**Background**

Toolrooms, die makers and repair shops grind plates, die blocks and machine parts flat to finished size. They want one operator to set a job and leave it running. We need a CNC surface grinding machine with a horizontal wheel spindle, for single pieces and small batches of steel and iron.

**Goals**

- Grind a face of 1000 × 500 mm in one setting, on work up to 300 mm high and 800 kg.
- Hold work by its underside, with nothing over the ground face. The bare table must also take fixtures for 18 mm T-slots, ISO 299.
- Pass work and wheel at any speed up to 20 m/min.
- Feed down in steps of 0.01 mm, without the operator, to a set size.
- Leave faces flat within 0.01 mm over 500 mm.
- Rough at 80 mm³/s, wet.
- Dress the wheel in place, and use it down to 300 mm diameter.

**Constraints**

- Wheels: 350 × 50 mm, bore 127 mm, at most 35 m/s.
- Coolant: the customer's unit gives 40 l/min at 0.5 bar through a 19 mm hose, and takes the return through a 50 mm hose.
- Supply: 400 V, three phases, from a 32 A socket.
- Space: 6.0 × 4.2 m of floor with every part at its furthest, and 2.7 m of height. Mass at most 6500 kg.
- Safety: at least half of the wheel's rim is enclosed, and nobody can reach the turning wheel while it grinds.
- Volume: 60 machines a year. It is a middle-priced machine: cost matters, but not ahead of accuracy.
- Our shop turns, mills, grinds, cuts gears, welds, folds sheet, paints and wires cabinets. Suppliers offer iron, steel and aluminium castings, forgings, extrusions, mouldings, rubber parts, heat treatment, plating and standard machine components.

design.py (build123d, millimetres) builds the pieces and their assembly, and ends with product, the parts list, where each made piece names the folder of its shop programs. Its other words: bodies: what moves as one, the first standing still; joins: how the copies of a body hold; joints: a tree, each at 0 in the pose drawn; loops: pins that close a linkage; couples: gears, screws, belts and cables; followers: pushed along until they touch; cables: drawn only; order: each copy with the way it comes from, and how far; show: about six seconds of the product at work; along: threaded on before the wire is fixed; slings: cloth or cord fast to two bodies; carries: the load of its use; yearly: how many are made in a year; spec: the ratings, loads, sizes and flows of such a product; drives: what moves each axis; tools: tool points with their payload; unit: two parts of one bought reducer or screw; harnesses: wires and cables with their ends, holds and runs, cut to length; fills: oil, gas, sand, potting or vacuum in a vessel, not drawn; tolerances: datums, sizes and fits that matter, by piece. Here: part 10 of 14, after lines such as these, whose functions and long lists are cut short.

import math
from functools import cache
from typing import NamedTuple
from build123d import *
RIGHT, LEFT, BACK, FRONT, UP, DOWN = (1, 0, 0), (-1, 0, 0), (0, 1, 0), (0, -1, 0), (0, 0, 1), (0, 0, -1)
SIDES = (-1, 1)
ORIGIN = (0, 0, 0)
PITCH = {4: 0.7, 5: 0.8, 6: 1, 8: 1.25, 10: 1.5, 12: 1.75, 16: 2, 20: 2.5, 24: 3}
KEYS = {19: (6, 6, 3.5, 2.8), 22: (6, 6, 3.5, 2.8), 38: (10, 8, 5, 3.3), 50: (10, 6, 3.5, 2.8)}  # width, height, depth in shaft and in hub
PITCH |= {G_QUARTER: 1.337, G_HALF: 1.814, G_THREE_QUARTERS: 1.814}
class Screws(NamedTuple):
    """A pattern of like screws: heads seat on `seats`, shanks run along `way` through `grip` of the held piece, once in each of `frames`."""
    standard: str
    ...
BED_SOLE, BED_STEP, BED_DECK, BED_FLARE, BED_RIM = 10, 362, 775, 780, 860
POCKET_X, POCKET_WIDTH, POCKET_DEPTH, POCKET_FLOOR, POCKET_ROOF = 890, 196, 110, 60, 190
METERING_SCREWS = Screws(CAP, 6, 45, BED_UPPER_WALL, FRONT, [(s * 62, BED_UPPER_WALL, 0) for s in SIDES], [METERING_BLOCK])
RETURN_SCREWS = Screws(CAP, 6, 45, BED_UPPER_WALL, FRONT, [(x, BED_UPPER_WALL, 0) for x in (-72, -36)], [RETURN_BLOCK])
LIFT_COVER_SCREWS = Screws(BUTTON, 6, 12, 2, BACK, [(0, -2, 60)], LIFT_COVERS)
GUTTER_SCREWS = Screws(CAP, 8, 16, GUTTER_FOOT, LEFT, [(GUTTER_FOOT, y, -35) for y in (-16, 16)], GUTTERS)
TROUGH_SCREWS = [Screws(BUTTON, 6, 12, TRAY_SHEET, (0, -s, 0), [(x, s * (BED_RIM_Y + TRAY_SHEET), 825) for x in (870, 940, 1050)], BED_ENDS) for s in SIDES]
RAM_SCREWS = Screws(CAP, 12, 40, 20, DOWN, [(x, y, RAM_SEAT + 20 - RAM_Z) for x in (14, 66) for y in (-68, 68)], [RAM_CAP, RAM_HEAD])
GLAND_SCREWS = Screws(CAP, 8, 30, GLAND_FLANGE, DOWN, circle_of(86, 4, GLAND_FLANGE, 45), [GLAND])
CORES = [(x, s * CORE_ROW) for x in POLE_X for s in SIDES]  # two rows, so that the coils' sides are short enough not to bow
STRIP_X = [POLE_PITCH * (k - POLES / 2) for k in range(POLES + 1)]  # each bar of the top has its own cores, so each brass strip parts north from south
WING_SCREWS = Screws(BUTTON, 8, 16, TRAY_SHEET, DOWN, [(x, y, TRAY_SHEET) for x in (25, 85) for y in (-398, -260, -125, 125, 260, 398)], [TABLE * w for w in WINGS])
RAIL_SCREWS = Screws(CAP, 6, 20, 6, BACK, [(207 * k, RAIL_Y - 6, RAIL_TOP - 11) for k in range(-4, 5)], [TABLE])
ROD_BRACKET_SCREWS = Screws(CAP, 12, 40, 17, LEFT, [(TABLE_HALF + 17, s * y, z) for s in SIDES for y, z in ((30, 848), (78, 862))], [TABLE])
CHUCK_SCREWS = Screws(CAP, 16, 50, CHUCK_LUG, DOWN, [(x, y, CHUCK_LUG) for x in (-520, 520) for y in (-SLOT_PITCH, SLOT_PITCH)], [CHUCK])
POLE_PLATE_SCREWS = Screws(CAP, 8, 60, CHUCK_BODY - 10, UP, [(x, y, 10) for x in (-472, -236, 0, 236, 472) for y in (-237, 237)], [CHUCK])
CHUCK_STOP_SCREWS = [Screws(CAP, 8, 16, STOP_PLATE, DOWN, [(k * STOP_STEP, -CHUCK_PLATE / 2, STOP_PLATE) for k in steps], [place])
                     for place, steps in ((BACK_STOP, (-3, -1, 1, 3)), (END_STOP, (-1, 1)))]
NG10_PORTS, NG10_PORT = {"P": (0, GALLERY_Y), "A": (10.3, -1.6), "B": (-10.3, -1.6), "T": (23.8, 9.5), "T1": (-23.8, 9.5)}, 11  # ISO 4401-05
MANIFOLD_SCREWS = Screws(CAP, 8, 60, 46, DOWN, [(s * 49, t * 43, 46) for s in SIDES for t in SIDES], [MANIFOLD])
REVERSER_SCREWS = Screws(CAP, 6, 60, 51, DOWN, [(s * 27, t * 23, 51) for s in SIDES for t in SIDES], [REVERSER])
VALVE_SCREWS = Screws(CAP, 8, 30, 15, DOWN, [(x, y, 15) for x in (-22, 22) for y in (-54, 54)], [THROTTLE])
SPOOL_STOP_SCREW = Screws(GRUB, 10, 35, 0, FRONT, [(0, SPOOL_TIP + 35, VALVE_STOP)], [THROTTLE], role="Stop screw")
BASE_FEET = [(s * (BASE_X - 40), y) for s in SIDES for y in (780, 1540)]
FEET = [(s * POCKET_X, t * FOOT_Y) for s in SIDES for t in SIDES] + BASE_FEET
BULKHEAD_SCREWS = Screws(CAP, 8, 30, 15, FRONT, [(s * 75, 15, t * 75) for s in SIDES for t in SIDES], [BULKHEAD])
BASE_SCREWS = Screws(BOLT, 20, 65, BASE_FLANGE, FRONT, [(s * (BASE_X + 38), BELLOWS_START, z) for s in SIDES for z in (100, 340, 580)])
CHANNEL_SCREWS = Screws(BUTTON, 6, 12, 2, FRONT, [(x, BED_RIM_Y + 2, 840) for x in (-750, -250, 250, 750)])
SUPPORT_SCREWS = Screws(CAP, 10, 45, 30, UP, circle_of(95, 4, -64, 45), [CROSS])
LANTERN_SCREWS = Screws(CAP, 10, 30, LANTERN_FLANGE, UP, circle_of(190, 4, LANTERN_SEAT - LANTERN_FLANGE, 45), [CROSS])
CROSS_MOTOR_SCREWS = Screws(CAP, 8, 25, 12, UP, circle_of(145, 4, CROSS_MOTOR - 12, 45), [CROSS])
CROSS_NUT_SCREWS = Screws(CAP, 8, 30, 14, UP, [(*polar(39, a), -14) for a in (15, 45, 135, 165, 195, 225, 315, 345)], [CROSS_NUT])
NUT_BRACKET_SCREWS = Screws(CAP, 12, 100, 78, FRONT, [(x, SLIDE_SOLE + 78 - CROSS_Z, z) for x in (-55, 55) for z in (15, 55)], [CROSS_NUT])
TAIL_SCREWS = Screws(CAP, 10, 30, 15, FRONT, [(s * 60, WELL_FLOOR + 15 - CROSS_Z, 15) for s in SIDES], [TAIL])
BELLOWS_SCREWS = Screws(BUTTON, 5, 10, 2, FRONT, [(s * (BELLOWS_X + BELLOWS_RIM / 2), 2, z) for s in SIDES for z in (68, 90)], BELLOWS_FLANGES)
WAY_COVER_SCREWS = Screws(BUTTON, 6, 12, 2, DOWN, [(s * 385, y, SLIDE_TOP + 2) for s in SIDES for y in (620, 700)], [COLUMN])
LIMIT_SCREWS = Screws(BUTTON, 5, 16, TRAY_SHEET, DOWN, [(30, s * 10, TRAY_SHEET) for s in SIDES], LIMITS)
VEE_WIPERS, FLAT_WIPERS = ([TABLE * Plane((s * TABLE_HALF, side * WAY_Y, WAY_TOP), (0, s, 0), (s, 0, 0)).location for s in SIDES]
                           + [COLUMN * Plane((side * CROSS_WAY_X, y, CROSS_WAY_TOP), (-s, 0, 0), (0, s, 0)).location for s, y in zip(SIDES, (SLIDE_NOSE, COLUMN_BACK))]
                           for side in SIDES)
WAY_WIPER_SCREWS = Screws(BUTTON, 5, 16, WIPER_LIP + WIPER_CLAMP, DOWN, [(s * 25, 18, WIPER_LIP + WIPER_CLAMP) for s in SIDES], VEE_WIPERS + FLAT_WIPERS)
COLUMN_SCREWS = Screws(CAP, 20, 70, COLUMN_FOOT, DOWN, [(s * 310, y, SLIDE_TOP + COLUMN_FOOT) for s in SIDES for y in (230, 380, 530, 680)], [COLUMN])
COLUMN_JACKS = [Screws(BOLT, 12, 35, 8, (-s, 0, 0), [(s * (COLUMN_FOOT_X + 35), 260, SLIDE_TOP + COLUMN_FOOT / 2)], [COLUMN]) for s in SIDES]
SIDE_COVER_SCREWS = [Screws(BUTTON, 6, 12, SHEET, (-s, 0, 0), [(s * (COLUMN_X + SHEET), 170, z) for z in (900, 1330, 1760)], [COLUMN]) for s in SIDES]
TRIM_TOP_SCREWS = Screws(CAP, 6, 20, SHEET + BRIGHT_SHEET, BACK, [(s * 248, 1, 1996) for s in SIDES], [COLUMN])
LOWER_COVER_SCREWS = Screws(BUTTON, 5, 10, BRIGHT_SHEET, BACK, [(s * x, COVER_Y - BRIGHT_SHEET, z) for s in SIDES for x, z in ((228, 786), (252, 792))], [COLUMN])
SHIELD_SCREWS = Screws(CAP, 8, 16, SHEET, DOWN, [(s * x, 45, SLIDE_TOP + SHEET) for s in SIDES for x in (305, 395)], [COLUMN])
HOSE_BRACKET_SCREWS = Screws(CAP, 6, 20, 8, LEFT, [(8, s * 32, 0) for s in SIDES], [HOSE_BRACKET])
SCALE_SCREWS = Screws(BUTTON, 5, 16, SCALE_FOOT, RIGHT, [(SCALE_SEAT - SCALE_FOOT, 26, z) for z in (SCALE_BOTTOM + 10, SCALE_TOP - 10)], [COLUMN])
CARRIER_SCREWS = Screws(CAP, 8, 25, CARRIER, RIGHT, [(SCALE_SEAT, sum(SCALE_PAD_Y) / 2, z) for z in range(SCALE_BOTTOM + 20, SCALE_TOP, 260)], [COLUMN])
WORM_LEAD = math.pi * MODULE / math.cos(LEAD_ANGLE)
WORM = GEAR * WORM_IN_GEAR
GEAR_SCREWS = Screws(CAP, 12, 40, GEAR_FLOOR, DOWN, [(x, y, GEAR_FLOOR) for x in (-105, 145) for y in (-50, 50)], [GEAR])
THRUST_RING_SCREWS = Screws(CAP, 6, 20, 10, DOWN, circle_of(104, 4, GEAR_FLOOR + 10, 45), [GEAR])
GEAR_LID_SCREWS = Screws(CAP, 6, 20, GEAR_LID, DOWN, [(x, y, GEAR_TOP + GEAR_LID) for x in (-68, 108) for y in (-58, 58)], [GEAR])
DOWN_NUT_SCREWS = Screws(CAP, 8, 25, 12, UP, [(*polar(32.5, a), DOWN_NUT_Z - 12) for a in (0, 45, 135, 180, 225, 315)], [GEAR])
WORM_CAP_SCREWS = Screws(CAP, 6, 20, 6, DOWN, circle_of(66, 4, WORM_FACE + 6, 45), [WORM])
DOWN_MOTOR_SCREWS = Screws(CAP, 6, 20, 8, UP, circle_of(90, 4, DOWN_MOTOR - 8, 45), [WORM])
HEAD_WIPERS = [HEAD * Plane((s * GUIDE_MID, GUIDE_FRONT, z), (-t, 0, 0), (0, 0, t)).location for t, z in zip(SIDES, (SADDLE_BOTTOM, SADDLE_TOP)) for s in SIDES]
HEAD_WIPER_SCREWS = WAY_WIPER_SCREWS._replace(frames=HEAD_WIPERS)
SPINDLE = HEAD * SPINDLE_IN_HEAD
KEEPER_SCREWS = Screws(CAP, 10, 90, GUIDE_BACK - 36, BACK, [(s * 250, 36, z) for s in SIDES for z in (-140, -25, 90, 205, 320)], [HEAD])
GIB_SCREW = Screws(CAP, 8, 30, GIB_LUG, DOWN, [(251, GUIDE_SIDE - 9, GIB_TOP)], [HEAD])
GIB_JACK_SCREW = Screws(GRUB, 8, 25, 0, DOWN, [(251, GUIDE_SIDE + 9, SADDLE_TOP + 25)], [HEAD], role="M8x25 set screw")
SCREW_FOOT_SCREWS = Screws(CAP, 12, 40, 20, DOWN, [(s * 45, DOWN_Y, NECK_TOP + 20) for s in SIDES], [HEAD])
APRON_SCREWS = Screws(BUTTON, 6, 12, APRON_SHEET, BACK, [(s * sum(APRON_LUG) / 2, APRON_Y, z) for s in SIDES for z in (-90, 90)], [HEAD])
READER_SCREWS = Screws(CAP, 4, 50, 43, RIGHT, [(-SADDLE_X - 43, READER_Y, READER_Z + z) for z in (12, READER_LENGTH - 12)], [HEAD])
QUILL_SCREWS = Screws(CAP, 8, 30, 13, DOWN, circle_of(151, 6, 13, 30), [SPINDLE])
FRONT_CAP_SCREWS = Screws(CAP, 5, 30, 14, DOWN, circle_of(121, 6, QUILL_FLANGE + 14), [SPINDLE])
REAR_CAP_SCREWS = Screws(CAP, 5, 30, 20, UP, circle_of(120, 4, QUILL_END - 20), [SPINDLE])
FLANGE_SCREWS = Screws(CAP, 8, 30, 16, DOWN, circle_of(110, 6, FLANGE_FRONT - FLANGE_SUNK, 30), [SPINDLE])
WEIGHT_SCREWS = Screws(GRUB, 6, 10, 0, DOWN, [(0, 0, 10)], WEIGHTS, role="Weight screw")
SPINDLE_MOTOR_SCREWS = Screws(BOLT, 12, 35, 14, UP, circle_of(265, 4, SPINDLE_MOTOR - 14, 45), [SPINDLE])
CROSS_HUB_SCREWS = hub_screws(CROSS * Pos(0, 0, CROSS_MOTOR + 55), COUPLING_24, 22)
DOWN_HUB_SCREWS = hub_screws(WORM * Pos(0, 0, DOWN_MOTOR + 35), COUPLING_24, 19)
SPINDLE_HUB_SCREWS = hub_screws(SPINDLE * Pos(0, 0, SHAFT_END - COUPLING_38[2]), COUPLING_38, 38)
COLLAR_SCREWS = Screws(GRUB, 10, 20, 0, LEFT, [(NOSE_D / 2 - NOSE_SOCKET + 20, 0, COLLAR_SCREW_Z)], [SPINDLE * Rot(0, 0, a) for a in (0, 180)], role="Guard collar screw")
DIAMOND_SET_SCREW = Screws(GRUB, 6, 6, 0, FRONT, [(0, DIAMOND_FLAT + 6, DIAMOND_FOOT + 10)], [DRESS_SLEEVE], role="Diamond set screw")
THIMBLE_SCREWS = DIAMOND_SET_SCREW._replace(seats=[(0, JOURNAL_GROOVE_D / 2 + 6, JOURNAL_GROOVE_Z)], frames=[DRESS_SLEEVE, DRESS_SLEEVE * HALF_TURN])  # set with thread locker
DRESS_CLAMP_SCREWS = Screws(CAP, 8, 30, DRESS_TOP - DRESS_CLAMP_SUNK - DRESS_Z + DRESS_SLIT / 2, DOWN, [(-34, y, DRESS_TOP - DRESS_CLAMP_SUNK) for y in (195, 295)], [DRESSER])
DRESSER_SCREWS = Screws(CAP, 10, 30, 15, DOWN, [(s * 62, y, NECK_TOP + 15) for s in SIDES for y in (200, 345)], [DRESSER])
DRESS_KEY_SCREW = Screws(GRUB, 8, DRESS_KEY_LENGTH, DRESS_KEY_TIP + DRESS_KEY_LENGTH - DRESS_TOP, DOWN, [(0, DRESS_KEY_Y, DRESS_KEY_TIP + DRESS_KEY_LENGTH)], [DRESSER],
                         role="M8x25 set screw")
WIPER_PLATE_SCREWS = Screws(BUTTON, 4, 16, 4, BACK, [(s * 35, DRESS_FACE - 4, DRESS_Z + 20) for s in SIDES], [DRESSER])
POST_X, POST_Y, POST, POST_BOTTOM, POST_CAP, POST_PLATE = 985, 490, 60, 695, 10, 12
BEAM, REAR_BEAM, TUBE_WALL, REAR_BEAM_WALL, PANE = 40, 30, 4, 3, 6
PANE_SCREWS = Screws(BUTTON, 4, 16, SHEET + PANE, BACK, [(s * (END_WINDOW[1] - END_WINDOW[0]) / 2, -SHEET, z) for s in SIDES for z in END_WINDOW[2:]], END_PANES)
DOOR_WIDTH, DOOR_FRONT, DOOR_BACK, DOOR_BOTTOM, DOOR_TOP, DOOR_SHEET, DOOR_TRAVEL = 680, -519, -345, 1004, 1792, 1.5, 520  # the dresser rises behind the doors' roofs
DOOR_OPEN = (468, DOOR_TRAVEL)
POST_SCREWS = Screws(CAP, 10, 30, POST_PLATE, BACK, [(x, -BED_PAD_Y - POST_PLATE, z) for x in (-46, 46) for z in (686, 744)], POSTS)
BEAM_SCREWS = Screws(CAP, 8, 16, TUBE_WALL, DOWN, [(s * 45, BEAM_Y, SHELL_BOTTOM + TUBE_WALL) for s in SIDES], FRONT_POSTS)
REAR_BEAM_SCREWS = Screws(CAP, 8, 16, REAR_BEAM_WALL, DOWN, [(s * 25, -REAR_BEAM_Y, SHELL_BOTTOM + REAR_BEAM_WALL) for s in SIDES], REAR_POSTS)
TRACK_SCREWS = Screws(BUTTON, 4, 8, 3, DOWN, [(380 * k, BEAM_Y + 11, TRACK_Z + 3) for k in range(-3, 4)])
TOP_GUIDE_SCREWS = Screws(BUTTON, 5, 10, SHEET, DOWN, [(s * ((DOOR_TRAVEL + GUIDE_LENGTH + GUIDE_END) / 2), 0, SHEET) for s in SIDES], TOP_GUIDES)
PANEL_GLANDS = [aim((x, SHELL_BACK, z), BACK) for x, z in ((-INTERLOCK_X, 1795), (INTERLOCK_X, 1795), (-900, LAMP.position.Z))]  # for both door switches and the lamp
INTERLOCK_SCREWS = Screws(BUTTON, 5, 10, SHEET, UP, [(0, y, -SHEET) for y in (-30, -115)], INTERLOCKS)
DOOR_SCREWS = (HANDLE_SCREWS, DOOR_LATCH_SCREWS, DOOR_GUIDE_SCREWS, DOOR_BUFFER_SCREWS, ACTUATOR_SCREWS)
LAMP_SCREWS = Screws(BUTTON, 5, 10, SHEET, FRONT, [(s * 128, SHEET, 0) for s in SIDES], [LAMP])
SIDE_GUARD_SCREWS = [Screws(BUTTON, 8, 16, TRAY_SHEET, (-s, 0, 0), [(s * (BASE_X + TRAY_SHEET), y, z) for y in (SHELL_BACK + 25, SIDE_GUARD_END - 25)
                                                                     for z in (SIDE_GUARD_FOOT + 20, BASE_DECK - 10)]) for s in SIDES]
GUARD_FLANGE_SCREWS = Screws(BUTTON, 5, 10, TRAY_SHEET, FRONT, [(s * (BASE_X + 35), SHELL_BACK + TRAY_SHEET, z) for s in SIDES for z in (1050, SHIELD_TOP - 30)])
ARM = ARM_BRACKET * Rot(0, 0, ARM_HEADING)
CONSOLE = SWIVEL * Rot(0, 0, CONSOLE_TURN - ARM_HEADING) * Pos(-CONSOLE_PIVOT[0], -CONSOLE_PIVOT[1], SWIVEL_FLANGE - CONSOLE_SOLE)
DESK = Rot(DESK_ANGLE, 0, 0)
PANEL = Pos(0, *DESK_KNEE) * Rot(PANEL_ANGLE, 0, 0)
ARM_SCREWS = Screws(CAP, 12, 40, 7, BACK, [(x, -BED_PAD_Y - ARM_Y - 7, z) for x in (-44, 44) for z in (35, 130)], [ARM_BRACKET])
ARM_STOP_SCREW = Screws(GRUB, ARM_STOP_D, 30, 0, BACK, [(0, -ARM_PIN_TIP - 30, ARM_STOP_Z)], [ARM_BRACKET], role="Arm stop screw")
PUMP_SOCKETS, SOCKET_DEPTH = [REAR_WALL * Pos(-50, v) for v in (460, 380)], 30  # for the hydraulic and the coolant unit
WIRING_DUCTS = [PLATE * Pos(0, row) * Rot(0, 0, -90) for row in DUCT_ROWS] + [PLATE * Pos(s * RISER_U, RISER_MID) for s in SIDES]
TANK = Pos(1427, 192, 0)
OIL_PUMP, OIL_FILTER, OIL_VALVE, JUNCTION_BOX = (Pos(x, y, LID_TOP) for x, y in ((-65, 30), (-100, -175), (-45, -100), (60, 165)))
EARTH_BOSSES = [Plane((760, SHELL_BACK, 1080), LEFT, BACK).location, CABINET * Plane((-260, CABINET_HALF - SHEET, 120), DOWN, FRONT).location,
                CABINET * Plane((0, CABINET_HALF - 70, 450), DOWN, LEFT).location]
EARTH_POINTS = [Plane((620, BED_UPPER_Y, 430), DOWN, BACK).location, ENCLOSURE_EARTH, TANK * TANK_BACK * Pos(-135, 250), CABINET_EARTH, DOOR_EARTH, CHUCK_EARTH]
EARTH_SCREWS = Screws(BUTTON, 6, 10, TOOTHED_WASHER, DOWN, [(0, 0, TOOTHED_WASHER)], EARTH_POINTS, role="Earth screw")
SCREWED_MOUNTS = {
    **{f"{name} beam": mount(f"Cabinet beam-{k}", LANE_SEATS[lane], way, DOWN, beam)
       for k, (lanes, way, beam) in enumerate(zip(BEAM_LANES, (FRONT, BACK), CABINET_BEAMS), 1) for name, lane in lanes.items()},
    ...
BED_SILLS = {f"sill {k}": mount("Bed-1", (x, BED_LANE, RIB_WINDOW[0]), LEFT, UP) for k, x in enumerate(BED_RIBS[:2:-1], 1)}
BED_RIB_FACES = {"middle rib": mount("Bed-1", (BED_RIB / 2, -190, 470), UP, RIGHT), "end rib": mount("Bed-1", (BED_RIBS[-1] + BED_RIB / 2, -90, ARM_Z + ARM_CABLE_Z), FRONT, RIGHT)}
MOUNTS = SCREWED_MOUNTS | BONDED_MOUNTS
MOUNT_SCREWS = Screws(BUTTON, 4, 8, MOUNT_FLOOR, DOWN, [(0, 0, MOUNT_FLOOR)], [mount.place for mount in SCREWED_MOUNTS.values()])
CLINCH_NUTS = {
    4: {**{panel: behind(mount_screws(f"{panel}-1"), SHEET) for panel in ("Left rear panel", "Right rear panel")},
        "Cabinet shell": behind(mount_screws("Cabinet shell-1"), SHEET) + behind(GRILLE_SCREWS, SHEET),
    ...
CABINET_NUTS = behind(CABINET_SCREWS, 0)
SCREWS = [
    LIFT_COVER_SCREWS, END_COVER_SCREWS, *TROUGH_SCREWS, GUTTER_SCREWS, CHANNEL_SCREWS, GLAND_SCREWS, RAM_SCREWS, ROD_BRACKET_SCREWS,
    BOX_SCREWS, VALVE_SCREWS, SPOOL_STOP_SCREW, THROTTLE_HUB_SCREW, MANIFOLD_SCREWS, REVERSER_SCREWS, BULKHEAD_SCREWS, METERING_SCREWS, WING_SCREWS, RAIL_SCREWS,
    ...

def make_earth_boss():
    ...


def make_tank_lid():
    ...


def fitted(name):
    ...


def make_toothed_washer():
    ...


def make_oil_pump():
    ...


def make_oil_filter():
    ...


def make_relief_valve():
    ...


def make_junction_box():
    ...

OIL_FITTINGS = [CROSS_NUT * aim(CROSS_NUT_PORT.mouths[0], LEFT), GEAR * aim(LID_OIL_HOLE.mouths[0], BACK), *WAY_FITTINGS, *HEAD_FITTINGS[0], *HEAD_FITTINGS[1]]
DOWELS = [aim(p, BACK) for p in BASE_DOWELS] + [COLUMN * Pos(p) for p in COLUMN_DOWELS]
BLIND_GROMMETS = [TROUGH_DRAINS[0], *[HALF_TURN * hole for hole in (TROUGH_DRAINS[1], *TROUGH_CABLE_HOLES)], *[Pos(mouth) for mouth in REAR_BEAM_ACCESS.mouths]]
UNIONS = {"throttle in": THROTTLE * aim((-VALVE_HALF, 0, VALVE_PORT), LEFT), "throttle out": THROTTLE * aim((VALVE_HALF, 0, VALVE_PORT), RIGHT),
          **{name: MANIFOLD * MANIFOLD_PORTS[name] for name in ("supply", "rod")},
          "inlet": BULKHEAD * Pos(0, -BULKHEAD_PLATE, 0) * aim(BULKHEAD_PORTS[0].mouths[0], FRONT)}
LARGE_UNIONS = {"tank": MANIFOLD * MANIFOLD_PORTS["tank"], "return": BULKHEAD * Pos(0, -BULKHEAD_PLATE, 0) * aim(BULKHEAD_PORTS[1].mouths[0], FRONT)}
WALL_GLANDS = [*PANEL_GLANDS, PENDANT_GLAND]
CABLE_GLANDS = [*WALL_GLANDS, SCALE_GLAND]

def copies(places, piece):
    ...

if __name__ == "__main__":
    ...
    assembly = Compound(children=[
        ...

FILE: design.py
        TANK * make_tank_lid(),  # Tank lid-1
        TANK * OIL_PUMP * make_oil_pump(),  # Oil pump-1
        TANK * OIL_FILTER * make_oil_filter(),  # Oil filter-1
        TANK * OIL_VALVE * make_relief_valve(),  # Relief valve-1
        TANK * JUNCTION_BOX * make_junction_box(),  # Junction box-1
        *copies(EARTH_BOSSES, make_earth_boss()),  # Earth boss
        *copies(EARTH_POINTS, make_toothed_washer()),  # Earth washer
        *fitted("M12x35 bolt"),  # M12x35 bolt
        *fitted("M20x65 bolt"),  # M20x65 bolt
        *fitted("M4x50 cap screw"),  # M4x50 cap screw
        *fitted("M5x30 cap screw"),  # M5x30 cap screw
        *fitted("M6x20 cap screw"),  # M6x20 cap screw
        *fitted("M6x45 cap screw"),  # M6x45 cap screw
        *fitted("M6x60 cap screw"),  # M6x60 cap screw
        *fitted("M8x16 cap screw"),  # M8x16 cap screw
        *fitted("M8x25 cap screw"),  # M8x25 cap screw
        *fitted("M8x30 cap screw"),  # M8x30 cap screw
        *fitted("M8x60 cap screw"),  # M8x60 cap screw
        *fitted("M10x30 cap screw"),  # M10x30 cap screw
        *fitted("M10x45 cap screw"),  # M10x45 cap screw
        *fitted("M10x90 cap screw"),  # M10x90 cap screw
        *fitted("M12x40 cap screw"),  # M12x40 cap screw
        *fitted("M12x100 cap screw"),  # M12x100 cap screw
        *fitted("M16x50 cap screw"),  # M16x50 cap screw
        *fitted("M20x70 cap screw"),  # M20x70 cap screw
        *fitted("M4x6 button head screw"),  # M4x6 button head screw
        *fitted("M4x8 button head screw"),  # M4x8 button head screw
        *fitted("M4x16 button head screw"),  # M4x16 button head screw
        *fitted("M4x20 button head screw"),  # M4x20 button head screw
        *fitted("M5x6 button head screw"),  # M5x6 button head screw
        *fitted("M5x10 button head screw"),  # M5x10 button head screw
        *fitted("M5x16 button head screw"),  # M5x16 button head screw
        *fitted("M6x12 button head screw"),  # M6x12 button head screw
        *fitted("M8x16 button head screw"),  # M8x16 button head screw
        *fitted("Coupling set screw"),  # Coupling set screw
        *fitted("Throttle hub screw"),  # Throttle hub screw
        *fitted("Weight screw"),  # Weight screw
        *fitted("Guard collar screw"),  # Guard collar screw
        *fitted("M8x25 set screw"),  # M8x25 set screw
        *fitted("Diamond set screw"),  # Diamond set screw
        *fitted("Arm stop screw"),  # Arm stop screw
        *fitted("Stop screw"),  # Stop screw
        *fitted("Earth screw"),  # Earth screw
    ])


# ======== The product

IRON, S235, S355, DC01, C45, ALLOY = "cast iron GJL-300", "mild steel S235", "structural steel S355", "steel DC01", "steel C45", "alloy steel 42CrMo4"
STAINLESS, BRONZE, PTFE, BEARING_STEEL = "stainless steel 304", "bronze CuSn12", "PTFE slideway liner", "bearing steel 100Cr6"
AL_BAR, AL_CAST, AL_SHEET, AL_SECTION = "aluminium 6061-T6", "aluminium A356", "aluminium 5052-H32", "aluminium 6063-T6"
GALVANISED, COPPER, BRASS, NBR, FOAM, PC, POM = "galvanised steel DX51D", "copper winding", "brass C260", "rubber NBR", "foam", "PC", "acetal (POM)"
PALE, BLACK, JET, GREY, BLACKENED, LINER_GREEN = "#d2d1cc paint", "#262626 paint", "#0b0b0b paint", "#5f5f5f paint", "blackened steel", "#2f7f74 plastic"
GEAR_PLASTIC, GEAR_GREY = "PA6-GF30 V0", "light grey plastic"
UNIT_REVERSER, UNIT_ISOLATOR = "soft-shift solenoid valve NG10, 4/3, 24 V dc 36 W, 120 l/min, with moulded valve plugs", "lockable main switch 3-pole, 400 V 32 A"
UNIT_SENSOR = "inductive sensor M12, flush, 2 mm, PNP 24 V, plug M12"
UNIT_CROSS, UNIT_DOWN = "ball screw and nut 40 x 5, thread 680 long, 20.7 kN", "ball screw and nut 32 x 5, thread 700 long, 18.8 kN"
UNIT_SUPPORT = "fixed screw support FK30, flange 117, pilot 75"
UNIT_CROSS_COUPLING, UNIT_DOWN_COUPLING = "backlash-free jaw coupling 55 x 78, keyed bores 22, 60 N m", "backlash-free jaw coupling 55 x 78, keyed bores 19, 60 N m"
UNIT_SPINDLE_COUPLING = "jaw coupling 38, 80 x 114, bore 38, 325 N m"
UNIT_CROSS_MOTOR, UNIT_DOWN_MOTOR = "AC servo motor 1.5 kW, 2000 rpm, flange 130, absolute encoder, sockets M23 and M12", "AC servo motor 0.75 kW, 3000 rpm, flange 80, absolute encoder, brake, sockets M17 and M12"
UNIT_SPINDLE_MOTOR = "IEC induction motor 132M B5, 7.5 kW, 1450 rpm, 400/690 V, with a heavy-duty socket"
UNIT_7014 = "angular contact bearing 7014, 70 x 110 x 20, 15 deg, P4"
UNIT_7210, UNIT_7205 = "angular contact bearing 7210, 50 x 90 x 20, 40 deg", "angular contact bearing 7205, 25 x 52 x 15, 40 deg"
UNIT_6206 = "deep groove ball bearing 6206-2RS, 30 x 62 x 16, sealed and greased for life"
UNIT_SCALE = "sealed linear scale, 420 measuring length, 1 micron, 5 V, with 6 m of chain cable"
UNIT_HINGE, UNIT_LATCH = "weld-on stop hinge 12 x 60, opens 120 degrees", "quarter-turn cam latch M16, cup 29, for a square key 8, with friction spring"
UNIT_CATCH, UNIT_MODE = "slide bolt 9 on a plate 54 x 36, with friction spring", "key switch 22 mm, 2 positions, 2 changeover contacts and 1 NO"
UNIT_CABINET_HINGE = "stop hinge 12 x 60, one leaf to screw on and one to weld on, opens 120 degrees"
UNIT_TAP = "coolant plug valve M20 x 1.5, bore 10, with lever"
UNIT_TOUCH, UNIT_READOUT, UNIT_BAR = "touch panel 6.5 inch, cut-out 156 x 128, 24 V", "digital readout 280 x 158, 24 V", "LED bar graph for chuck current, 24 V"
UNIT_BUTTON, UNIT_SELECTOR = "industrial push button 22 mm, momentary, flush, 1 NO", "panel selector switch 22 mm, 2 positions, maintained, 1 NO"
UNIT_STOP = "emergency stop button 22 mm, 40 mm head, twist release, 2 NC"
UNIT_BELLOWS = "bellows way cover 814 x 118, 22 folds, 95 to 710 long"
UNIT_LAMP, UNIT_PENDANT = "domed signal lamp 22 mm, white, 24 V", "handwheel pendant 80 x 170 with magnets, 100 pulses, 5 V"
UNIT_GAUGE, PLUG = "oil level gauge, 127 centres, with two hollow bolts M10", "screw plug DIN 908 M10 x 1 with sealing ring"
UNIT_DISTRIBUTOR, UNIT_PUMP = "way-oil distributor with sight bowl and pressure switch 24 V, plug M12", "tank-top oil pump 2 l/min with motor 400 V 90 W"

CLINCH_NAMES = {4: "Small clinch nut", 5: "Clinch nut"}
COUNTS = {
    **{CLINCH_NAMES[d]: sum(map(len, nuts.values())) for d, nuts in CLINCH_NUTS.items()},
    "Levelling pad": 8, "Levelling screw": 8, "Levelling nut": 8, "Lifting cover": 2, "Bed cover": 2, "Trough": 2, "Trough end": 2, "Gutter": 2, "Gutter end": 2,
    "Gutter foot": 2, "Channel end": 2, "Pipe union": len(UNIONS), "Large pipe union": len(LARGE_UNIONS), "Table vee liner": 2, "Wing": 2,
    "Dog knob": 2, "Chuck coil": len(CORES), "Pole strip": len(STRIP_X), "T nut": 4, "Chuck gland": 2, "Cross coupling hub": 2, "Slide vee liner": 2,
    "Hood side": 2, "Nut bearing outer": 2, "Nut bearing inner": 2, "Worm bearing outer": 2, "Worm bearing inner": 2, "Down coupling hub": 2, "Head liner": 2, "Keeper": 2,
    "Spindle bearing outer": 4, "Spindle bearing inner": 4, "Inner spacer": 2, "Outer spacer": 2, "Spindle lock nut": 2, "Spindle coupling hub": 2, "Balance weight": 3,
    "Hinge frame leaf": 2, "Hinge door leaf": 2, "Latch housing": 2, "Latch nut": 2, "Latch insert": 2, "Latch cam": 2, "Latch lug": 2, "Bracket plate": 4, "Bracket arm": 4,
    "Bracket post": 4, "Front post cap": 2, "Rear post cap": 2, "Rear beam": 2, "Splash flap": 2, "End window": 2, "Top guide": 2, "Door stile": 4, "Door rail": 4,
    "Door bar": 4, "Door window": 2, "Door guide": 2, "Roller stud": 4, "Door roller": 4, "Door handle": 2, "Door buffer": 2, "Door switch": 2, "Door actuator": 2,
    "Console side": 2, "Button barrel": 15, "Green button": 10, "Red button": 3, "White button": 2, "Button nut": 15, "Button contacts": 15, "Selector head": 5,
    "Selector handle": 5, "Selector nut": 5, "Selector contacts": 5, "Potentiometer": 2, "Dial nut": 2, "Dial knob": 2, "Pendant magnet": 2, "Cabinet beam": 2,
    "Cabinet beam plate": 2, "Plate stud": 4, "Hat rail": 3, "Breaker": 6, "Contactor": 5, "Servo drive": 2, "Cable gland": len(CABLE_GLANDS),
    "Cable gland nut": len(WALL_GLANDS + PUMP_SOCKETS), "Trough grommet": 2, "Blind grommet": len(BLIND_GROMMETS), "Screw plug": 4, "Spool ring": 2, "Valve ring": len(NG10_PORTS), "Vee wiper": 4, "Flat wiper": 8,
    "Vee wiper clamp": 4, "Flat wiper clamp": 8, "Base dowel": len(DOWELS), "Limit bracket": 2, "Limit sensor": 4, "Sensor nut": 8, "Gauge bolt": 2, "Earth washer": 6,
    "Weld nut": 1 + len(CABINET_NUTS), "Earth boss": len(EARTH_BOSSES), "Head stop": 2, "Head buffer": 2, "Wiring duct": len(WIRING_DUCTS), "Cabinet sill": 2, "Cabinet door rib": 2,
    "Tie mount": len(MOUNTS), "Pump socket": len(PUMP_SOCKETS), "Cabinet hinge": 2, "Cabinet hinge leaf": 2,
    "Rod pad": 2, "Hose tail": 3, "Oil fitting": len(OIL_FITTINGS), "Large long union": 2, "Wing seal": 2, "Diamond lock": 2, "Blotter": 2, "Roof rail": 2, "Roof seal": 2, "Window nut": 8, "Safety relay": 2,
    "Ball knob": 2, "Coupling key": 2, "Oil tee": 2, "Panel nut": 2, "Side guard": 2,
}


def made(folder, material, finish, *threads):
    return {"folder": folder, "material": material, "finish": finish} | ({"threads": list(threads)} if threads else {})


def bought(name, material=None, finish=None, grams=None, *threads, **more):
    entry = {"bought": name, "material": material, "finish": finish, "grams": grams, "threads": list(threads), **more}
    return {word: value for word, value in entry.items() if value}


def male(d, pitch, z0, z1):
    return {"male": True, "d": d, "pitch": pitch, "from": [0, 0, z0], "to": [0, 0, z1]}


def female(d, pitch, z0, z1):
    return male(d, pitch, z0, z1) | {"male": False}


def tapped(screws, shift=ORIGIN):
    """The threads that a bought unit has for these screws."""
    way, pitch = Vector(screws.way), PITCH[screws.d]
    return [{"male": False, "d": screws.d, "pitch": pitch, "from": list(way * screws.grip + seat + shift), "to": list(way * (screws.length + 2 * pitch) + seat + shift)} for seat in screws.seats]


def threads_of(holes):
    return [{"male": False, "d": holes.d, "pitch": holes.pitch, "from": list(mouth), "to": list(Vector(holes.way) * (holes.thread or holes.depth) + mouth)} for mouth in holes.mouths]


def hub_thread(size, d):
    outside, hub = size[:2]
    return {"male": False, "d": 6, "pitch": PITCH[6], "from": [0, d / 2 + KEYS[d][3], -hub / 2], "to": [0, outside / 2, -hub / 2]}


def jack_threads(feet):
    return [{"male": False, "d": 24, "pitch": PITCH[24], "from": [x, y, BED_SOLE], "to": [x, y, POCKET_FLOOR]} for x, y in feet]


def screws_in(screws, *frames):
    """The copies of a pattern's screws in some of its frames, or in all."""
    earlier = SCREWS[:[other is screws for other in SCREWS].index(True)]
    start, each = sum(len(s.seats) * len(s.frames) for s in earlier if s.name == screws.name), len(screws.seats)
    return [f"{screws.name}-{start + each * frame + k + 1}" for frame in frames or range(len(screws.frames)) for k in range(each)]


def every(*names):
    """All copies of the pieces and screw patterns named; the name of one copy or of a group stands for itself."""
    return [copy for name in names for copy in (screws_in(name) if isinstance(name, Screws) else [name] if name[-1].isdigit() or name[0] == "@"
                                                else [f"{name}-{k + 1}" for k in range(COUNTS.get(name, 1))])]


def spot(frame, x=0, y=0, z=0):
    return [round(v, 3) for v in (frame * Pos(x, y, z)).position]


def heading(frame, way=UP):
    return [round(v, 6) for v in (frame * Pos(way)).position - frame.position]


def joined(how, *pairs):
    """Joins the copies of two pieces in turn; where one has fewer, each of them takes its share of the other's."""
    joins = []
    for first, second in ((every(a), every(b)) for a, b in pairs):
        n = max(len(first), len(second))
        joins += [[first[k * len(first) // n], second[k * len(second) // n], how] for k in range(n)]
    return joins


def joint(name, kind, on, moves, at, axis, span=None, **more):
    return {"name": name, "type": kind, "on": on, "moves": moves, "at": at, "axis": axis, **({"range": span} if span else {}), **more}


def line(d, finish, *through):
    return {"d": d, "finish": finish, "through": list(through)}


def stretch(d, body, *corners):
    """Part of a line on one body: long reaches are straight, and at each corner it takes a way between those of the two reaches."""
    corners = [Vector(*corner) for corner in corners]
    points = corners[:1]
    for a, b in zip(corners, corners[1:]):
        bend = (b - a).normalized() * 8 * d
        points += [a + bend, b - bend, b] if (b - a).length > 30 * d + 100 else [b]
    steps = [b - a for a, b in zip(points, points[1:])]
    ways = [steps[0], *(a / a.length ** 2 + b / b.length ** 2 for a, b in zip(steps, steps[1:])), steps[-1]]
    return [[body, [round(v, 2) for v in point], [round(v, 3) for v in way.normalized()]] for point, way in zip(points, ways)]


def run(d, finish, body, *corners):
    return line(d, finish, *stretch(d, body, *corners))


def first(*names):
    return {"put": every(*names)}


def put(way, travel, *names, **more):
    return {"put": every(*names), "from": way, "travel": travel, **more}


def bring(path, *names):
    return {"put": every(*names), "path": path}


def group(name, *steps):
    return {"group": name, "steps": list(steps)}


def tighten(*patterns, only=None, out=()):
    """One step for each frame of each pattern, or for the frames in `only`; `out` is the rest of the way out of a closed room."""
    return [bring([heading(frame, Vector(screws.way) * -(screws.length + 2)), *out], *screws_in(screws, k))
            for screws in patterns for k, frame in enumerate(screws.frames) if only is None or k in only]


def clinched(sheet):
    """The copies of the nuts in a piece, and their places."""
    return {f"{CLINCH_NAMES[d]}-{k}": place for d, nuts in CLINCH_NUTS.items()
            for k, (holder, place) in enumerate([(holder, place) for holder in nuts for place in nuts[holder]], 1) if holder == sheet}


def with_nuts(sheet):
    """The first steps of a group: a sheet, and its nuts from each side."""
    ways = {nut: tuple(heading(place)) for nut, place in clinched(sheet).items()}
    return [first(sheet), *[put(way, 10, *[nut for nut in ways if ways[nut] == way]) for way in dict.fromkeys(ways.values())]]


def wipers(k):
    """The two wipers at one end of the table (1, 2) or of the column slide (3, 4), with their clamps and screws."""
    return [f"{way} wiper{part}-{k}" for part in ("", " clamp") for way in ("Vee", "Flat")] + screws_in(WAY_WIPER_SCREWS, k - 1, k - 1 + len(VEE_WIPERS))


def earth(k):
    out = heading(EARTH_POINTS[k - 1])
    return [put(out, 50, f"Earth washer-{k}"), put(out, 50, *screws_in(EARTH_SCREWS, k - 1))]


def mounts_on(*hosts):
    """The copies of the tie mounts on these copies, and of their screws."""
    numbers = [k for k, mount in enumerate(MOUNTS.values()) if mount.host in hosts]
    return [f"Tie mount-{k + 1}" for k in numbers] + [screws_in(MOUNT_SCREWS, k)[0] for k in numbers if k < len(SCREWED_MOUNTS)]


def fit_mounts(host, *out, only=MOUNTS):
    """Steps for the tie mounts on a copy, side by side, and their screws; `out` is the rest of the way out of a closed room."""
    sides = {}
    for k, (name, mount) in enumerate(MOUNTS.items()):
        if mount.host == host and name in only:
            sides.setdefault(tuple(heading(mount.place, (0, 0, 20))), []).append(k)
    batches = [(way, batch) for way, numbers in sides.items()
               for batch in ([f"Tie mount-{k + 1}" for k in numbers], [screws_in(MOUNT_SCREWS, k)[0] for k in numbers if k < len(SCREWED_MOUNTS)])]
    return [bring([way, *out], *batch) for way, batch in batches if batch]


def fit_wipers(k, out):
    return [put(out, 10, *wipers(k)[:2]), put(out, 10, *wipers(k)[2:4]), put(out, 20, *wipers(k)[4:])]


def of_door(k, *pieces):
    """Both copies of each piece in the left (1) or the right (2) door."""
    return [f"{piece}-{2 * k - j}" for piece in pieces for j in (1, 0)]


ENDS = ((1, LEFT), (2, RIGHT))
DESK_OUT, DESK_IN, PANEL_OUT = heading(CONSOLE * DESK), heading(CONSOLE * DESK, DOWN), heading(CONSOLE * PANEL)
ARM_OUT, SCALE_GLAND_COPY = heading(ARM, RIGHT), every("Cable gland")[-1]
FOOT_WAYS = [(0, math.copysign(150, y), 0) for _, y in FEET[:4]] + [(math.copysign(150, x), 0, 0) for x, _ in BASE_FEET]

BED_ORDER = [
    first("Bed"), *fit_mounts("Bed-1", only=SCREWED_MOUNTS), *fit_mounts("Bed-1", (110, 0, 0), (0, 0, -400), only=BED_SILLS), *fit_mounts("Bed-1", (60, 130, 0), (0, 0, -600), only=BED_RIB_FACES),
    put(BACK, 40, "Base dowel-1"), put(BACK, 100, "Rear base"), *tighten(BASE_SCREWS), put(BACK, 80, "Base dowel-2"),
    *[bring([(0, 0, -80), out], f"Oil fitting-{k}") for k, out in enumerate(3 * [(0, -500, 0)] + 2 * [(-250, 0, 0)] + [(250, 0, 0)], 3)],
    *[step for k, out in enumerate(FOOT_WAYS, 1) for step in (
        group(f"jack {k}", first(f"Levelling screw-{k}"), put(DOWN, 80, f"Levelling nut-{k}")), bring([(0, 0, 56), out], f"@jack {k}"))],
    put(DOWN, 10, "Levelling pad"),
    group("rod", first("Piston rod"), put(LEFT, 150, "Cushion sleeve")),
    group("piston", first("Piston"), put(RIGHT, 20, "Piston O-ring"), put(RIGHT, 110, "@rod"), put(LEFT, 60, "Cushion nut"), put(LEFT, 90, "Piston seal")),
    group("gland", first("Gland"), put(RIGHT, 30, "Rod seal"), put(RIGHT, 10, "Rod wiper"), put(LEFT, 40, "Gland ring")),
    group("cylinder", first("Cylinder tube"), put(LEFT, 30, "Cylinder cap"), put(RIGHT, 30, "Cylinder head"), put(RIGHT, 900, "@piston"), put(RIGHT, 800, "@gland"), *tighten(GLAND_SCREWS),
          put(DOWN, 20, "Large long union-1", "Long union"), put(UP, 20, "Screw plug-1", "Screw plug-2")),
    put(UP, 200, "@cylinder"), *tighten(RAM_SCREWS),
    group("spool", first("Throttle spool"), put(BACK, 100, "Spool ring-2")),
    group("throttle", first("Throttle body"), put(FRONT, 130, "@spool"), put(BACK, 20, "Spool ring-1"), *tighten(SPOOL_STOP_SCREW), put(UP, 15, "Spool stop nut"),
          put(LEFT, 20, "Pipe union-1"), put(RIGHT, 20, "Pipe union-2")),
    put(FRONT, 100, "@throttle"), *tighten(VALVE_SCREWS),
    group("manifold", first("Manifold"), put(LEFT, 20, "Pipe union-3"), put(RIGHT, 20, "Pipe union-4"), put(UP, 20, "Large pipe union-1"), put(BACK, 20, "Large long union-2")),
    put(FRONT, 100, "@manifold"), *tighten(MANIFOLD_SCREWS),
    group("reversing valve", first("Reversing valve"), put(BACK, 10, "Valve ring")), put(FRONT, 30, "@reversing valve"), *tighten(REVERSER_SCREWS),
    group("bulkhead", first("Bulkhead"), put(FRONT, 20, "Pipe union-5", "Large pipe union-2")), put(BACK, 60, "@bulkhead"), *tighten(BULKHEAD_SCREWS),
    bring([(0, -200, -90), (400, 0, 0)], "Metering block"), *tighten(METERING_SCREWS), bring([(0, -60, 0), (0, -140, 70), (300, 0, 0)], "Return block"), *tighten(RETURN_SCREWS),
    *[step for k, out in ENDS for step in (
        group(f"gutter {k}", first(f"Gutter foot-{k}"), put(out, 20, f"Gutter-{k}"), put(out, 20, f"Gutter end-{k}")), put(out, 50, f"@gutter {k}"), *tighten(GUTTER_SCREWS, only=[k - 1]),
        group(f"trough {k}", first(f"Trough-{k}"), put(out, 20, f"Trough end-{k}"), *with_nuts(f"Trough end-{k}")[1:], *fit_mounts(f"Trough end-{k}"), *fit_mounts(f"Trough-{k}")),
        put(out, 260, f"@trough {k}"))],
    *tighten(*TROUGH_SCREWS), put(RIGHT, 20, "Oil inlet"), put(FRONT, 20, "Name plate", "Lifting cover"), *tighten(LIFT_COVER_SCREWS),
    put(UP, 10, "Trough grommet", *every("Blind grommet")[:4]),
    group("channel", first("Coolant channel"), put(LEFT, 20, "Channel end-1"), put(RIGHT, 20, "Channel end-2"), put(DOWN, 20, "Drain spigot"), *fit_mounts("Coolant channel-1")),
    put(UP, 100, "@channel"), *tighten(CHANNEL_SCREWS),
]

CROSS_ORDER = [
    group("cross screw", first("Cross screw", "Cross nut"), put(FRONT, 370, "Nut bracket"), *tighten(CROSS_NUT_SCREWS), put(LEFT, 20, "Oil fitting-1"), put(BACK, 160, "Stop ring-1"),
          put(FRONT, 50, "Front stop ring"), put(FRONT, 40, "Tail bearing inner", "Tail bearing outer"), put(FRONT, 10, "Tail circlip")),
    bring([(0, -140, 0), (0, 0, 400)], "@cross screw"), bring([(0, -40, 0), (0, 0, 400)], "Tail block"), *tighten(TAIL_SCREWS),
    put(BACK, 150, "Screw support", "Screw support inner"), *tighten(SUPPORT_SCREWS), put(BACK, 80, "Cross lock nut"), put(UP, 20, "Coupling key-1"),
    put(BACK, 50, "Cross coupling hub-2"), *tighten(CROSS_HUB_SCREWS, only=[1]), put(BACK, 30, "Cross spider"), put(BACK, 150, "Motor lantern"), *tighten(LANTERN_SCREWS),
    group("cross motor", first("Cross motor", "Cross motor shaft"), put(FRONT, 50, "Cross coupling hub-1"), *tighten(CROSS_HUB_SCREWS, only=[0])),
    put(BACK, 100, "@cross motor"), *tighten(CROSS_MOTOR_SCREWS),
    put(UP, 300, "Limit bracket"), *tighten(LIMIT_SCREWS), *fit_mounts("Rear base-1", (0, 0, 300)),
    *[step for k in (1, 2) for step in (group(f"limit {k}", first(f"Limit sensor-{k}"), put(LEFT, 30, f"Sensor nut-{2 * k}")), bring([(30, 0, 0), (0, 0, 300)], f"@limit {k}"),
                                        bring([(-20, 0, 0), (0, 0, 300)], f"Sensor nut-{2 * k - 1}"))],
    group("slide", first("Column slide"), put(DOWN, 60, "Slide vee liner", "Slide flat liner"), *fit_wipers(3, FRONT), *fit_wipers(4, BACK)), put(UP, 200, "@slide"), *tighten(NUT_BRACKET_SCREWS),
    put(UP, 20, "Oil tee-1"), put(UP, 110, "Bellows"), *tighten(BELLOWS_SCREWS),
]
HEAD_ORDER = [
    group("shaft", first("Spindle"), put(FRONT, 220, "Spindle bearing inner-1", "Spindle bearing outer-1"), put(FRONT, 200, "Inner spacer-1", "Outer spacer-1"),
          put(FRONT, 180, "Spindle bearing inner-2", "Spindle bearing outer-2"), put(FRONT, 160, "Spindle lock nut-1")),
    group("front cap", first("Front cap"), put(BACK, 30, "Spindle seal")),
    group("cartridge", first("Cartridge"), put(FRONT, 750, "@shaft"), put(FRONT, 160, "@front cap"), *tighten(FRONT_CAP_SCREWS),
          put(BACK, 190, "Spindle bearing inner-4", "Spindle bearing outer-4"), put(BACK, 170, "Inner spacer-2", "Outer spacer-2"),
          put(BACK, 150, "Spindle bearing inner-3", "Spindle bearing outer-3"), put(BACK, 130, "Spindle lock nut-2"), put(BACK, 120, "Rear cap"), *tighten(REAR_CAP_SCREWS),
          put(UP, 20, "Spindle key"), put(BACK, 60, "Spindle coupling hub-2"), *tighten(SPINDLE_HUB_SCREWS, only=[1]), put(BACK, 40, "Spindle spider")),
    group("spindle motor", first("Spindle motor", "Spindle motor cowl", "Spindle motor shaft"), put(FRONT, 60, "Spindle coupling hub-1"), *tighten(SPINDLE_HUB_SCREWS, only=[0])),
    group("head", first("Wheelhead"), put(BACK, 60, "Head liner", "Head side liner"), put(FRONT, 770, "@cartridge"), *tighten(QUILL_SCREWS),
          put(BACK, 130, "@spindle motor"), *[bring([(0, 37, 0), (2 * x, 0, 2 * y)], bolt) for bolt, (x, y, _) in zip(every(SPINDLE_MOTOR_SCREWS), SPINDLE_MOTOR_SCREWS.seats)],
          put(UP, 300, "Screw foot"), *tighten(SCREW_FOOT_SCREWS), put(BACK, 60, "Gib"), put(UP, 20, *[f"Oil fitting-{k}" for k in (9, 10, 12, 13)]),
          *tighten(GIB_JACK_SCREW, GIB_SCREW), put(UP, 20, "Oil tee-2"),
          *[put(heading(place), 10, f"Flat wiper{part}-{k}") for k, place in enumerate(HEAD_WIPERS, len(FLAT_WIPERS) + 1) for part in ("", " clamp")], *tighten(HEAD_WIPER_SCREWS)),
    group("sleeve", first("Nut sleeve"), put(UP, 150, "Sleeve seal"), put(UP, 140, "Nut bearing inner-1", "Nut bearing outer-1"),
          put(UP, 120, "Nut bearing inner-2", "Nut bearing outer-2"), put(BACK, 20, "Sleeve key")),
    group("down motor", first("Down motor", "Down motor shaft"), put(FRONT, 50, "Down coupling hub-1"), *tighten(DOWN_HUB_SCREWS, only=[0])),
    group("gear lid", first("Gear lid"), put(UP, 20, "Screw tube"), put(UP, 20, "Tube cap"), put(UP, 20, "Grease nipple"), put(BACK, 20, "Oil fitting-2")),
    group("down feed", first("Gear housing"), put(FRONT, 160, "Worm bearing inner-1", "Worm bearing outer-1"), put(UP, 240, "@sleeve"), put(UP, 110, "Thrust ring"),
          *tighten(THRUST_RING_SCREWS), put(UP, 110, "Worm wheel"), put(UP, 40, "Sleeve lock nut"), put(FRONT, 200, "Worm", lead=WORM_LEAD, at=spot(WORM)),
          put(FRONT, 40, "Worm bearing inner-2", "Worm bearing outer-2"), put(FRONT, 20, "Worm cap"), *tighten(WORM_CAP_SCREWS),
          put(BACK, 100, "Worm seal"), bring([(0, 0, 8), (0, 100, 0)], "Coupling key-2"), put(BACK, 100, "Down coupling hub-2"), *tighten(DOWN_HUB_SCREWS, only=[1]),
          put(BACK, 70, "Down spider"), put(BACK, 70, "@down motor"), *tighten(DOWN_MOTOR_SCREWS), put(DOWN, 300, "Down screw", "Down nut"), *tighten(DOWN_NUT_SCREWS)),
    *[group(f"keeper {k}", first(f"Keeper-{k}"), put(UP, 20, f"Oil fitting-{n}")) for k, n in ((1, 11), (2, 14))],
    group("upper cover", first("Upper cover"), put(BACK, 10, "Middle cover"), put(BACK, 10, "Apron wiper")),
    group("column", first("Column"), *fit_mounts("Column-1", (0, 100, 0)), put(DOWN, 25, "Head stop-2"), put(DOWN, 25, "Head buffer-2"),
          put(FRONT, 650, "@head"), put(LEFT, 100, "@keeper 1"), put(RIGHT, 100, "@keeper 2"), *tighten(KEEPER_SCREWS),
          put(UP, 700, "@down feed"), *tighten(GEAR_SCREWS), bring([(0, 45, 0), (0, 0, 150), (0, 700, 0)], "Screw foot pin"), put(UP, 100, "@gear lid"), *tighten(GEAR_LID_SCREWS),
          put(FRONT, 810, "Sliding cover"), put(FRONT, 810, "Apron"), *tighten(APRON_SCREWS), put(FRONT, 30, "@upper cover"),
          put(FRONT, 200, "Left trim", "Right trim"), *tighten(*SIDE_COVER_SCREWS, TRIM_TOP_SCREWS),
          put(LEFT, 50, "Scale carrier"), *tighten(CARRIER_SCREWS), put(LEFT, 50, "Scale", "Scale reader"), *tighten(SCALE_SCREWS, READER_SCREWS)),
    put(UP, 25, "Head stop-1"), put(UP, 25, "Head buffer-1"),
    put(UP, 100, "Lower cover"), *tighten(LOWER_COVER_SCREWS, out=[(0, 0, 300)]), put(UP, 40, "Base dowel-3"), put(UP, 300, "@column"),
    *tighten(*COLUMN_JACKS, COLUMN_SCREWS), put(UP, 80, "Base dowel-4"),
    group("way cover", first("Way cover"), put(BACK, 20, "Way cover end")), put(UP, 200, "@way cover"), *tighten(WAY_COVER_SCREWS), put(LEFT, 20, SCALE_GLAND_COPY),
    put(LEFT, 200, "Left shield"), put(RIGHT, 200, "Right shield"), *tighten(SHIELD_SCREWS, out=[(0, 0, 100), (0, 800, 0)]),
    put(RIGHT, 20, "Hose bracket"), *tighten(HOSE_BRACKET_SCREWS), put(UP, 20, "Hose tail-1"), put(LEFT, 20, "Hose tail-2"), put(RIGHT, 20, "Hose tail-3"),
    group("guard door", first("Guard door"), put(FRONT, 40, "Latch housing-1", "Latch insert-1"), put(BACK, 30, "Latch nut-1"), put(BACK, 20, "Latch cam-1")),
    group("guard", first("Guard back"), put(BACK, 20, "Guard collar"), put(FRONT, 20, "Guard rim"), put(LEFT, 20, "Spark hood"), put(RIGHT, 20, "Pipe clamp"), put(FRONT, 30, "Latch lug-1"),
          put(LEFT, 10, "Weld nut-1")),
    put(FRONT, 240, "@guard"), *tighten(COLLAR_SCREWS),
    group("wheel", first("Wheel hub"), put(FRONT, 80, "Blotter-1"), put(FRONT, 80, "Grinding wheel"), put(FRONT, 30, "Blotter-2"), put(FRONT, 30, "Wheel flange"), *tighten(FLANGE_SCREWS),
          *[put(FRONT, 20, f"Balance weight-{k}", turn={"at": spot(SPINDLE), "axis": FRONT, "angle": angle}) for k, angle in ((3, 90), (2, 30), (1, -30))], *tighten(WEIGHT_SCREWS)),
    put(FRONT, 130, "@wheel"), put(FRONT, 40, "Spindle nut"), bring([(-12, 0, 0), (0, -40, 0)], "@guard door"),
    *[put(FRONT, 40, f"Hinge frame leaf-{k}", f"Hinge door leaf-{k}") for k in (1, 2)], put(DOWN, 60, "Guard flap"), put(RIGHT, 20, "Flap knob"),
    put(UP, 220, "Coolant pipe"), put(RIGHT, 30, "Pipe knob"), put(DOWN, 30, "Nozzle"), put(BACK, 20, "Screw plug-3"), put(UP, 30, "Tap body", "Tap handle"), put(UP, 30, "Hose elbow"),
    group("diamond", first("Diamond quill"), put(DOWN, 30, "Diamond"), *tighten(DIAMOND_SET_SCREW), put(UP, 70, "Diamond screw")),
    group("dresser", first("Dresser body"), put(FRONT, 100, "Wiper plate"), *tighten(WIPER_PLATE_SCREWS), put(FRONT, 300, "Dresser ram"), *tighten(DRESS_KEY_SCREW, DRESS_CLAMP_SCREWS), put(UP, 15, "Dresser key nut"),
          put(UP, 110, "Dresser sleeve"), put(RIGHT, 40, "Dresser pin"), put(RIGHT, 20, "Dresser crank"), put(RIGHT, 50, "Dresser pivot"), put(UP, 30, "Dresser lever"), put(UP, 30, "Ball knob-2")),
    put(UP, 50, "@dresser"), *tighten(DRESSER_SCREWS), put(UP, 160, "@diamond"),
    put(BACK, 25, *screws_in(THIMBLE_SCREWS, 0)), put(FRONT, 25, *screws_in(THIMBLE_SCREWS, 1)), put(LEFT, 20, "Diamond lock-1"), put(BACK, 20, "Diamond lock-2"),
]
TABLE_ORDER = [
    group("table", first("Table"), put(DOWN, 60, "Table vee liner", "Table flat liner"), *fit_wipers(1, LEFT), *fit_wipers(2, RIGHT), *fit_mounts("Table-1")), bring([(0, 0, 90), (0, -900, 0)], "@table"),
    put(RIGHT, 80, "Rod pad-1"), put(RIGHT, 80, "Rod bracket"), put(RIGHT, 60, ROD_BRACKET_SCREWS), put(RIGHT, 50, "Rod pad-2"), put(RIGHT, 40, "Rod washer"), put(RIGHT, 40, "Rod nut"),
    put(UP, 20, "Table plug"), put(UP, 80, "Wing seal"),
    group("left wing", first("Wing-1"), put(UP, 60, "Left wing end")), group("right wing", first("Wing-2"), put(UP, 60, "Right wing end"), *fit_mounts("Wing-2")),
    put(UP, 80, "@left wing"), put(UP, 80, "@right wing"), *tighten(WING_SCREWS),
    group("dog rail", first("Dog rail"), put(BACK, 20, "Dog", "Cranked dog"), put(FRONT, 30, "Dog knob")), put(FRONT, 100, "@dog rail"), put(FRONT, 100, "Rail strip"), *tighten(RAIL_SCREWS),
    group("pole plate", first("Pole plate"), put(UP, 40, "Pole strip")),
    group("chuck", first("Chuck body"), put(UP, 60, "Coil liner"), put(UP, 60, "Chuck coil"), *earth(6), put(RIGHT, 20, "Chuck gland-1"),
          {"put": every("Chuck potting"), "in_place": "poured"}, put(UP, 10, "Chuck O-ring"), put(UP, 30, "@pole plate"), *tighten(POLE_PLATE_SCREWS)),
    put(LEFT, 60, "T nut-1", "T nut-2"), put(RIGHT, 60, "T nut-3", "T nut-4"), bring([(0, 0, 50), (0, -800, 0)], "@chuck"), *tighten(CHUCK_SCREWS), put(RIGHT, 20, "Chuck gland-2"),
    bring([(-45, 0, 0), (0, 0, 100)], "Gland nut"), put(UP, 60, "Chuck back stop"), put(UP, 60, "Chuck end stop"), *tighten(*CHUCK_STOP_SCREWS),
]
ENCLOSURE_ORDER = [
    *[step for k, out, cap in ((1, FRONT, "Front post cap-1"), (2, FRONT, "Front post cap-2"), (3, BACK, "Rear post cap-1"), (4, BACK, "Rear post cap-2")) for step in (
        group(f"bracket {k}", first(f"Bracket plate-{k}"), put(out, 20, f"Bracket arm-{k}"), put(out, 20, f"Bracket post-{k}"), put(UP, 20, cap)), put(out, 200, f"@bracket {k}"))],
    *tighten(POST_SCREWS),
    *[group(f"door {k}", first(door), put(BACK, 50, *of_door(k, "Door stile")), put(BACK, 50, *of_door(k, "Door bar")), put(DOWN, 50, *of_door(k, "Door rail")),
            put(BACK, 20, *of_door(k, "Roller stud")), put(BACK, 20, *of_door(k, "Door roller"), f"Door window-{k}"),
            put(FRONT, 30, f"Door handle-{k}", *catch), put(UP, 20, f"Door guide-{k}", f"Door buffer-{k}", f"Door actuator-{k}"),
            *tighten(*DOOR_SCREWS, only=[k - 1]), put(UP, 20, f"Top guide-{k}"))
      for k, door, catch in ((1, "Left door", ("Door catch", "Door bolt")), (2, "Right door", ("Bolt keeper",)))],
    group("left rear panel", *with_nuts("Left rear panel")), group("right rear panel", *with_nuts("Right rear panel"), put(BACK, 20, "Earth boss-1")),
    group("enclosure", first("Front panel"), put(BACK, 20, "Front beam"), put(BACK, 20, "Drip sheet"), put(LEFT, 20, "Left end panel"), put(RIGHT, 20, "Right end panel"),
          put(DOWN, 20, "Roof rail"), put(BACK, 50, "Rear beam"),
          put(BACK, 50, "@left rear panel"), put(BACK, 50, "@right rear panel"), put(RIGHT, 20, "End window-1"), put(LEFT, 20, "End window-2"),
          *tighten(PANE_SCREWS), put(RIGHT, 20, *every("Window nut")[:4]), put(LEFT, 20, *every("Window nut")[4:]),
          bring([(0, -20, 0), (0, 0, -100)], "Splash flap"), put(DOWN, 20, "Roof seal"),
          put(BACK, 20, *every("Cable gland")[:len(PANEL_GLANDS)]), bring([(0, -80, 0), (0, 0, -900)], *every("Cable gland nut")[:len(PANEL_GLANDS)]),
          bring([(0, -50, 0), (400, 0, 0), (0, 0, 100)], "Work lamp"), *tighten(LAMP_SCREWS),
          *[step for side in ("Left", "Right") for step in fit_mounts(f"{side} rear panel-1") + fit_mounts(f"{side} end panel-1", (0, 0, -900))], *earth(2)),
    put(UP, 1600, "@enclosure"), *[step for k, s in enumerate(SIDES) for step in tighten(BEAM_SCREWS, only=[k], out=[(0, 0, BEAM + 20), (-s * POST_X, 0, 0)])],
    *tighten(REAR_BEAM_SCREWS, out=[(0, 0, BEAM)]), put(UP, 10, *every("Blind grommet")[4:]), put(BACK, 60, "Door track"), *tighten(TRACK_SCREWS),
    *[bring([(-s * (x + DOOR_WIDTH / 2), 0, 0), (0, 0, 900)], f"@door {k}") for k, s, x in zip((1, 2), SIDES, DOOR_OPEN)], *tighten(TOP_GUIDE_SCREWS),
    *[bring([(0, 0, -120), (-s * 200, 0, 0), (0, 0, 400)], f"Door switch-{k}") for k, s in enumerate(SIDES, 1)], *tighten(INTERLOCK_SCREWS),
    put(LEFT, 60, "Side guard-1"), put(RIGHT, 60, "Side guard-2"), *tighten(*SIDE_GUARD_SCREWS, GUARD_FLANGE_SCREWS),
]
CONTROL_ORDER = [
    put(FRONT, 50, "Arm bracket"), *tighten(ARM_SCREWS),
    group("arm", first("Arm hub"), put(ARM_OUT, 50, "Arm tube"), put(UP, 100, "Arm post"), put(UP, 70, "Swivel socket")), bring([(0, 0, 110), (0, -200, 0)], "@arm"), *tighten(ARM_STOP_SCREW),
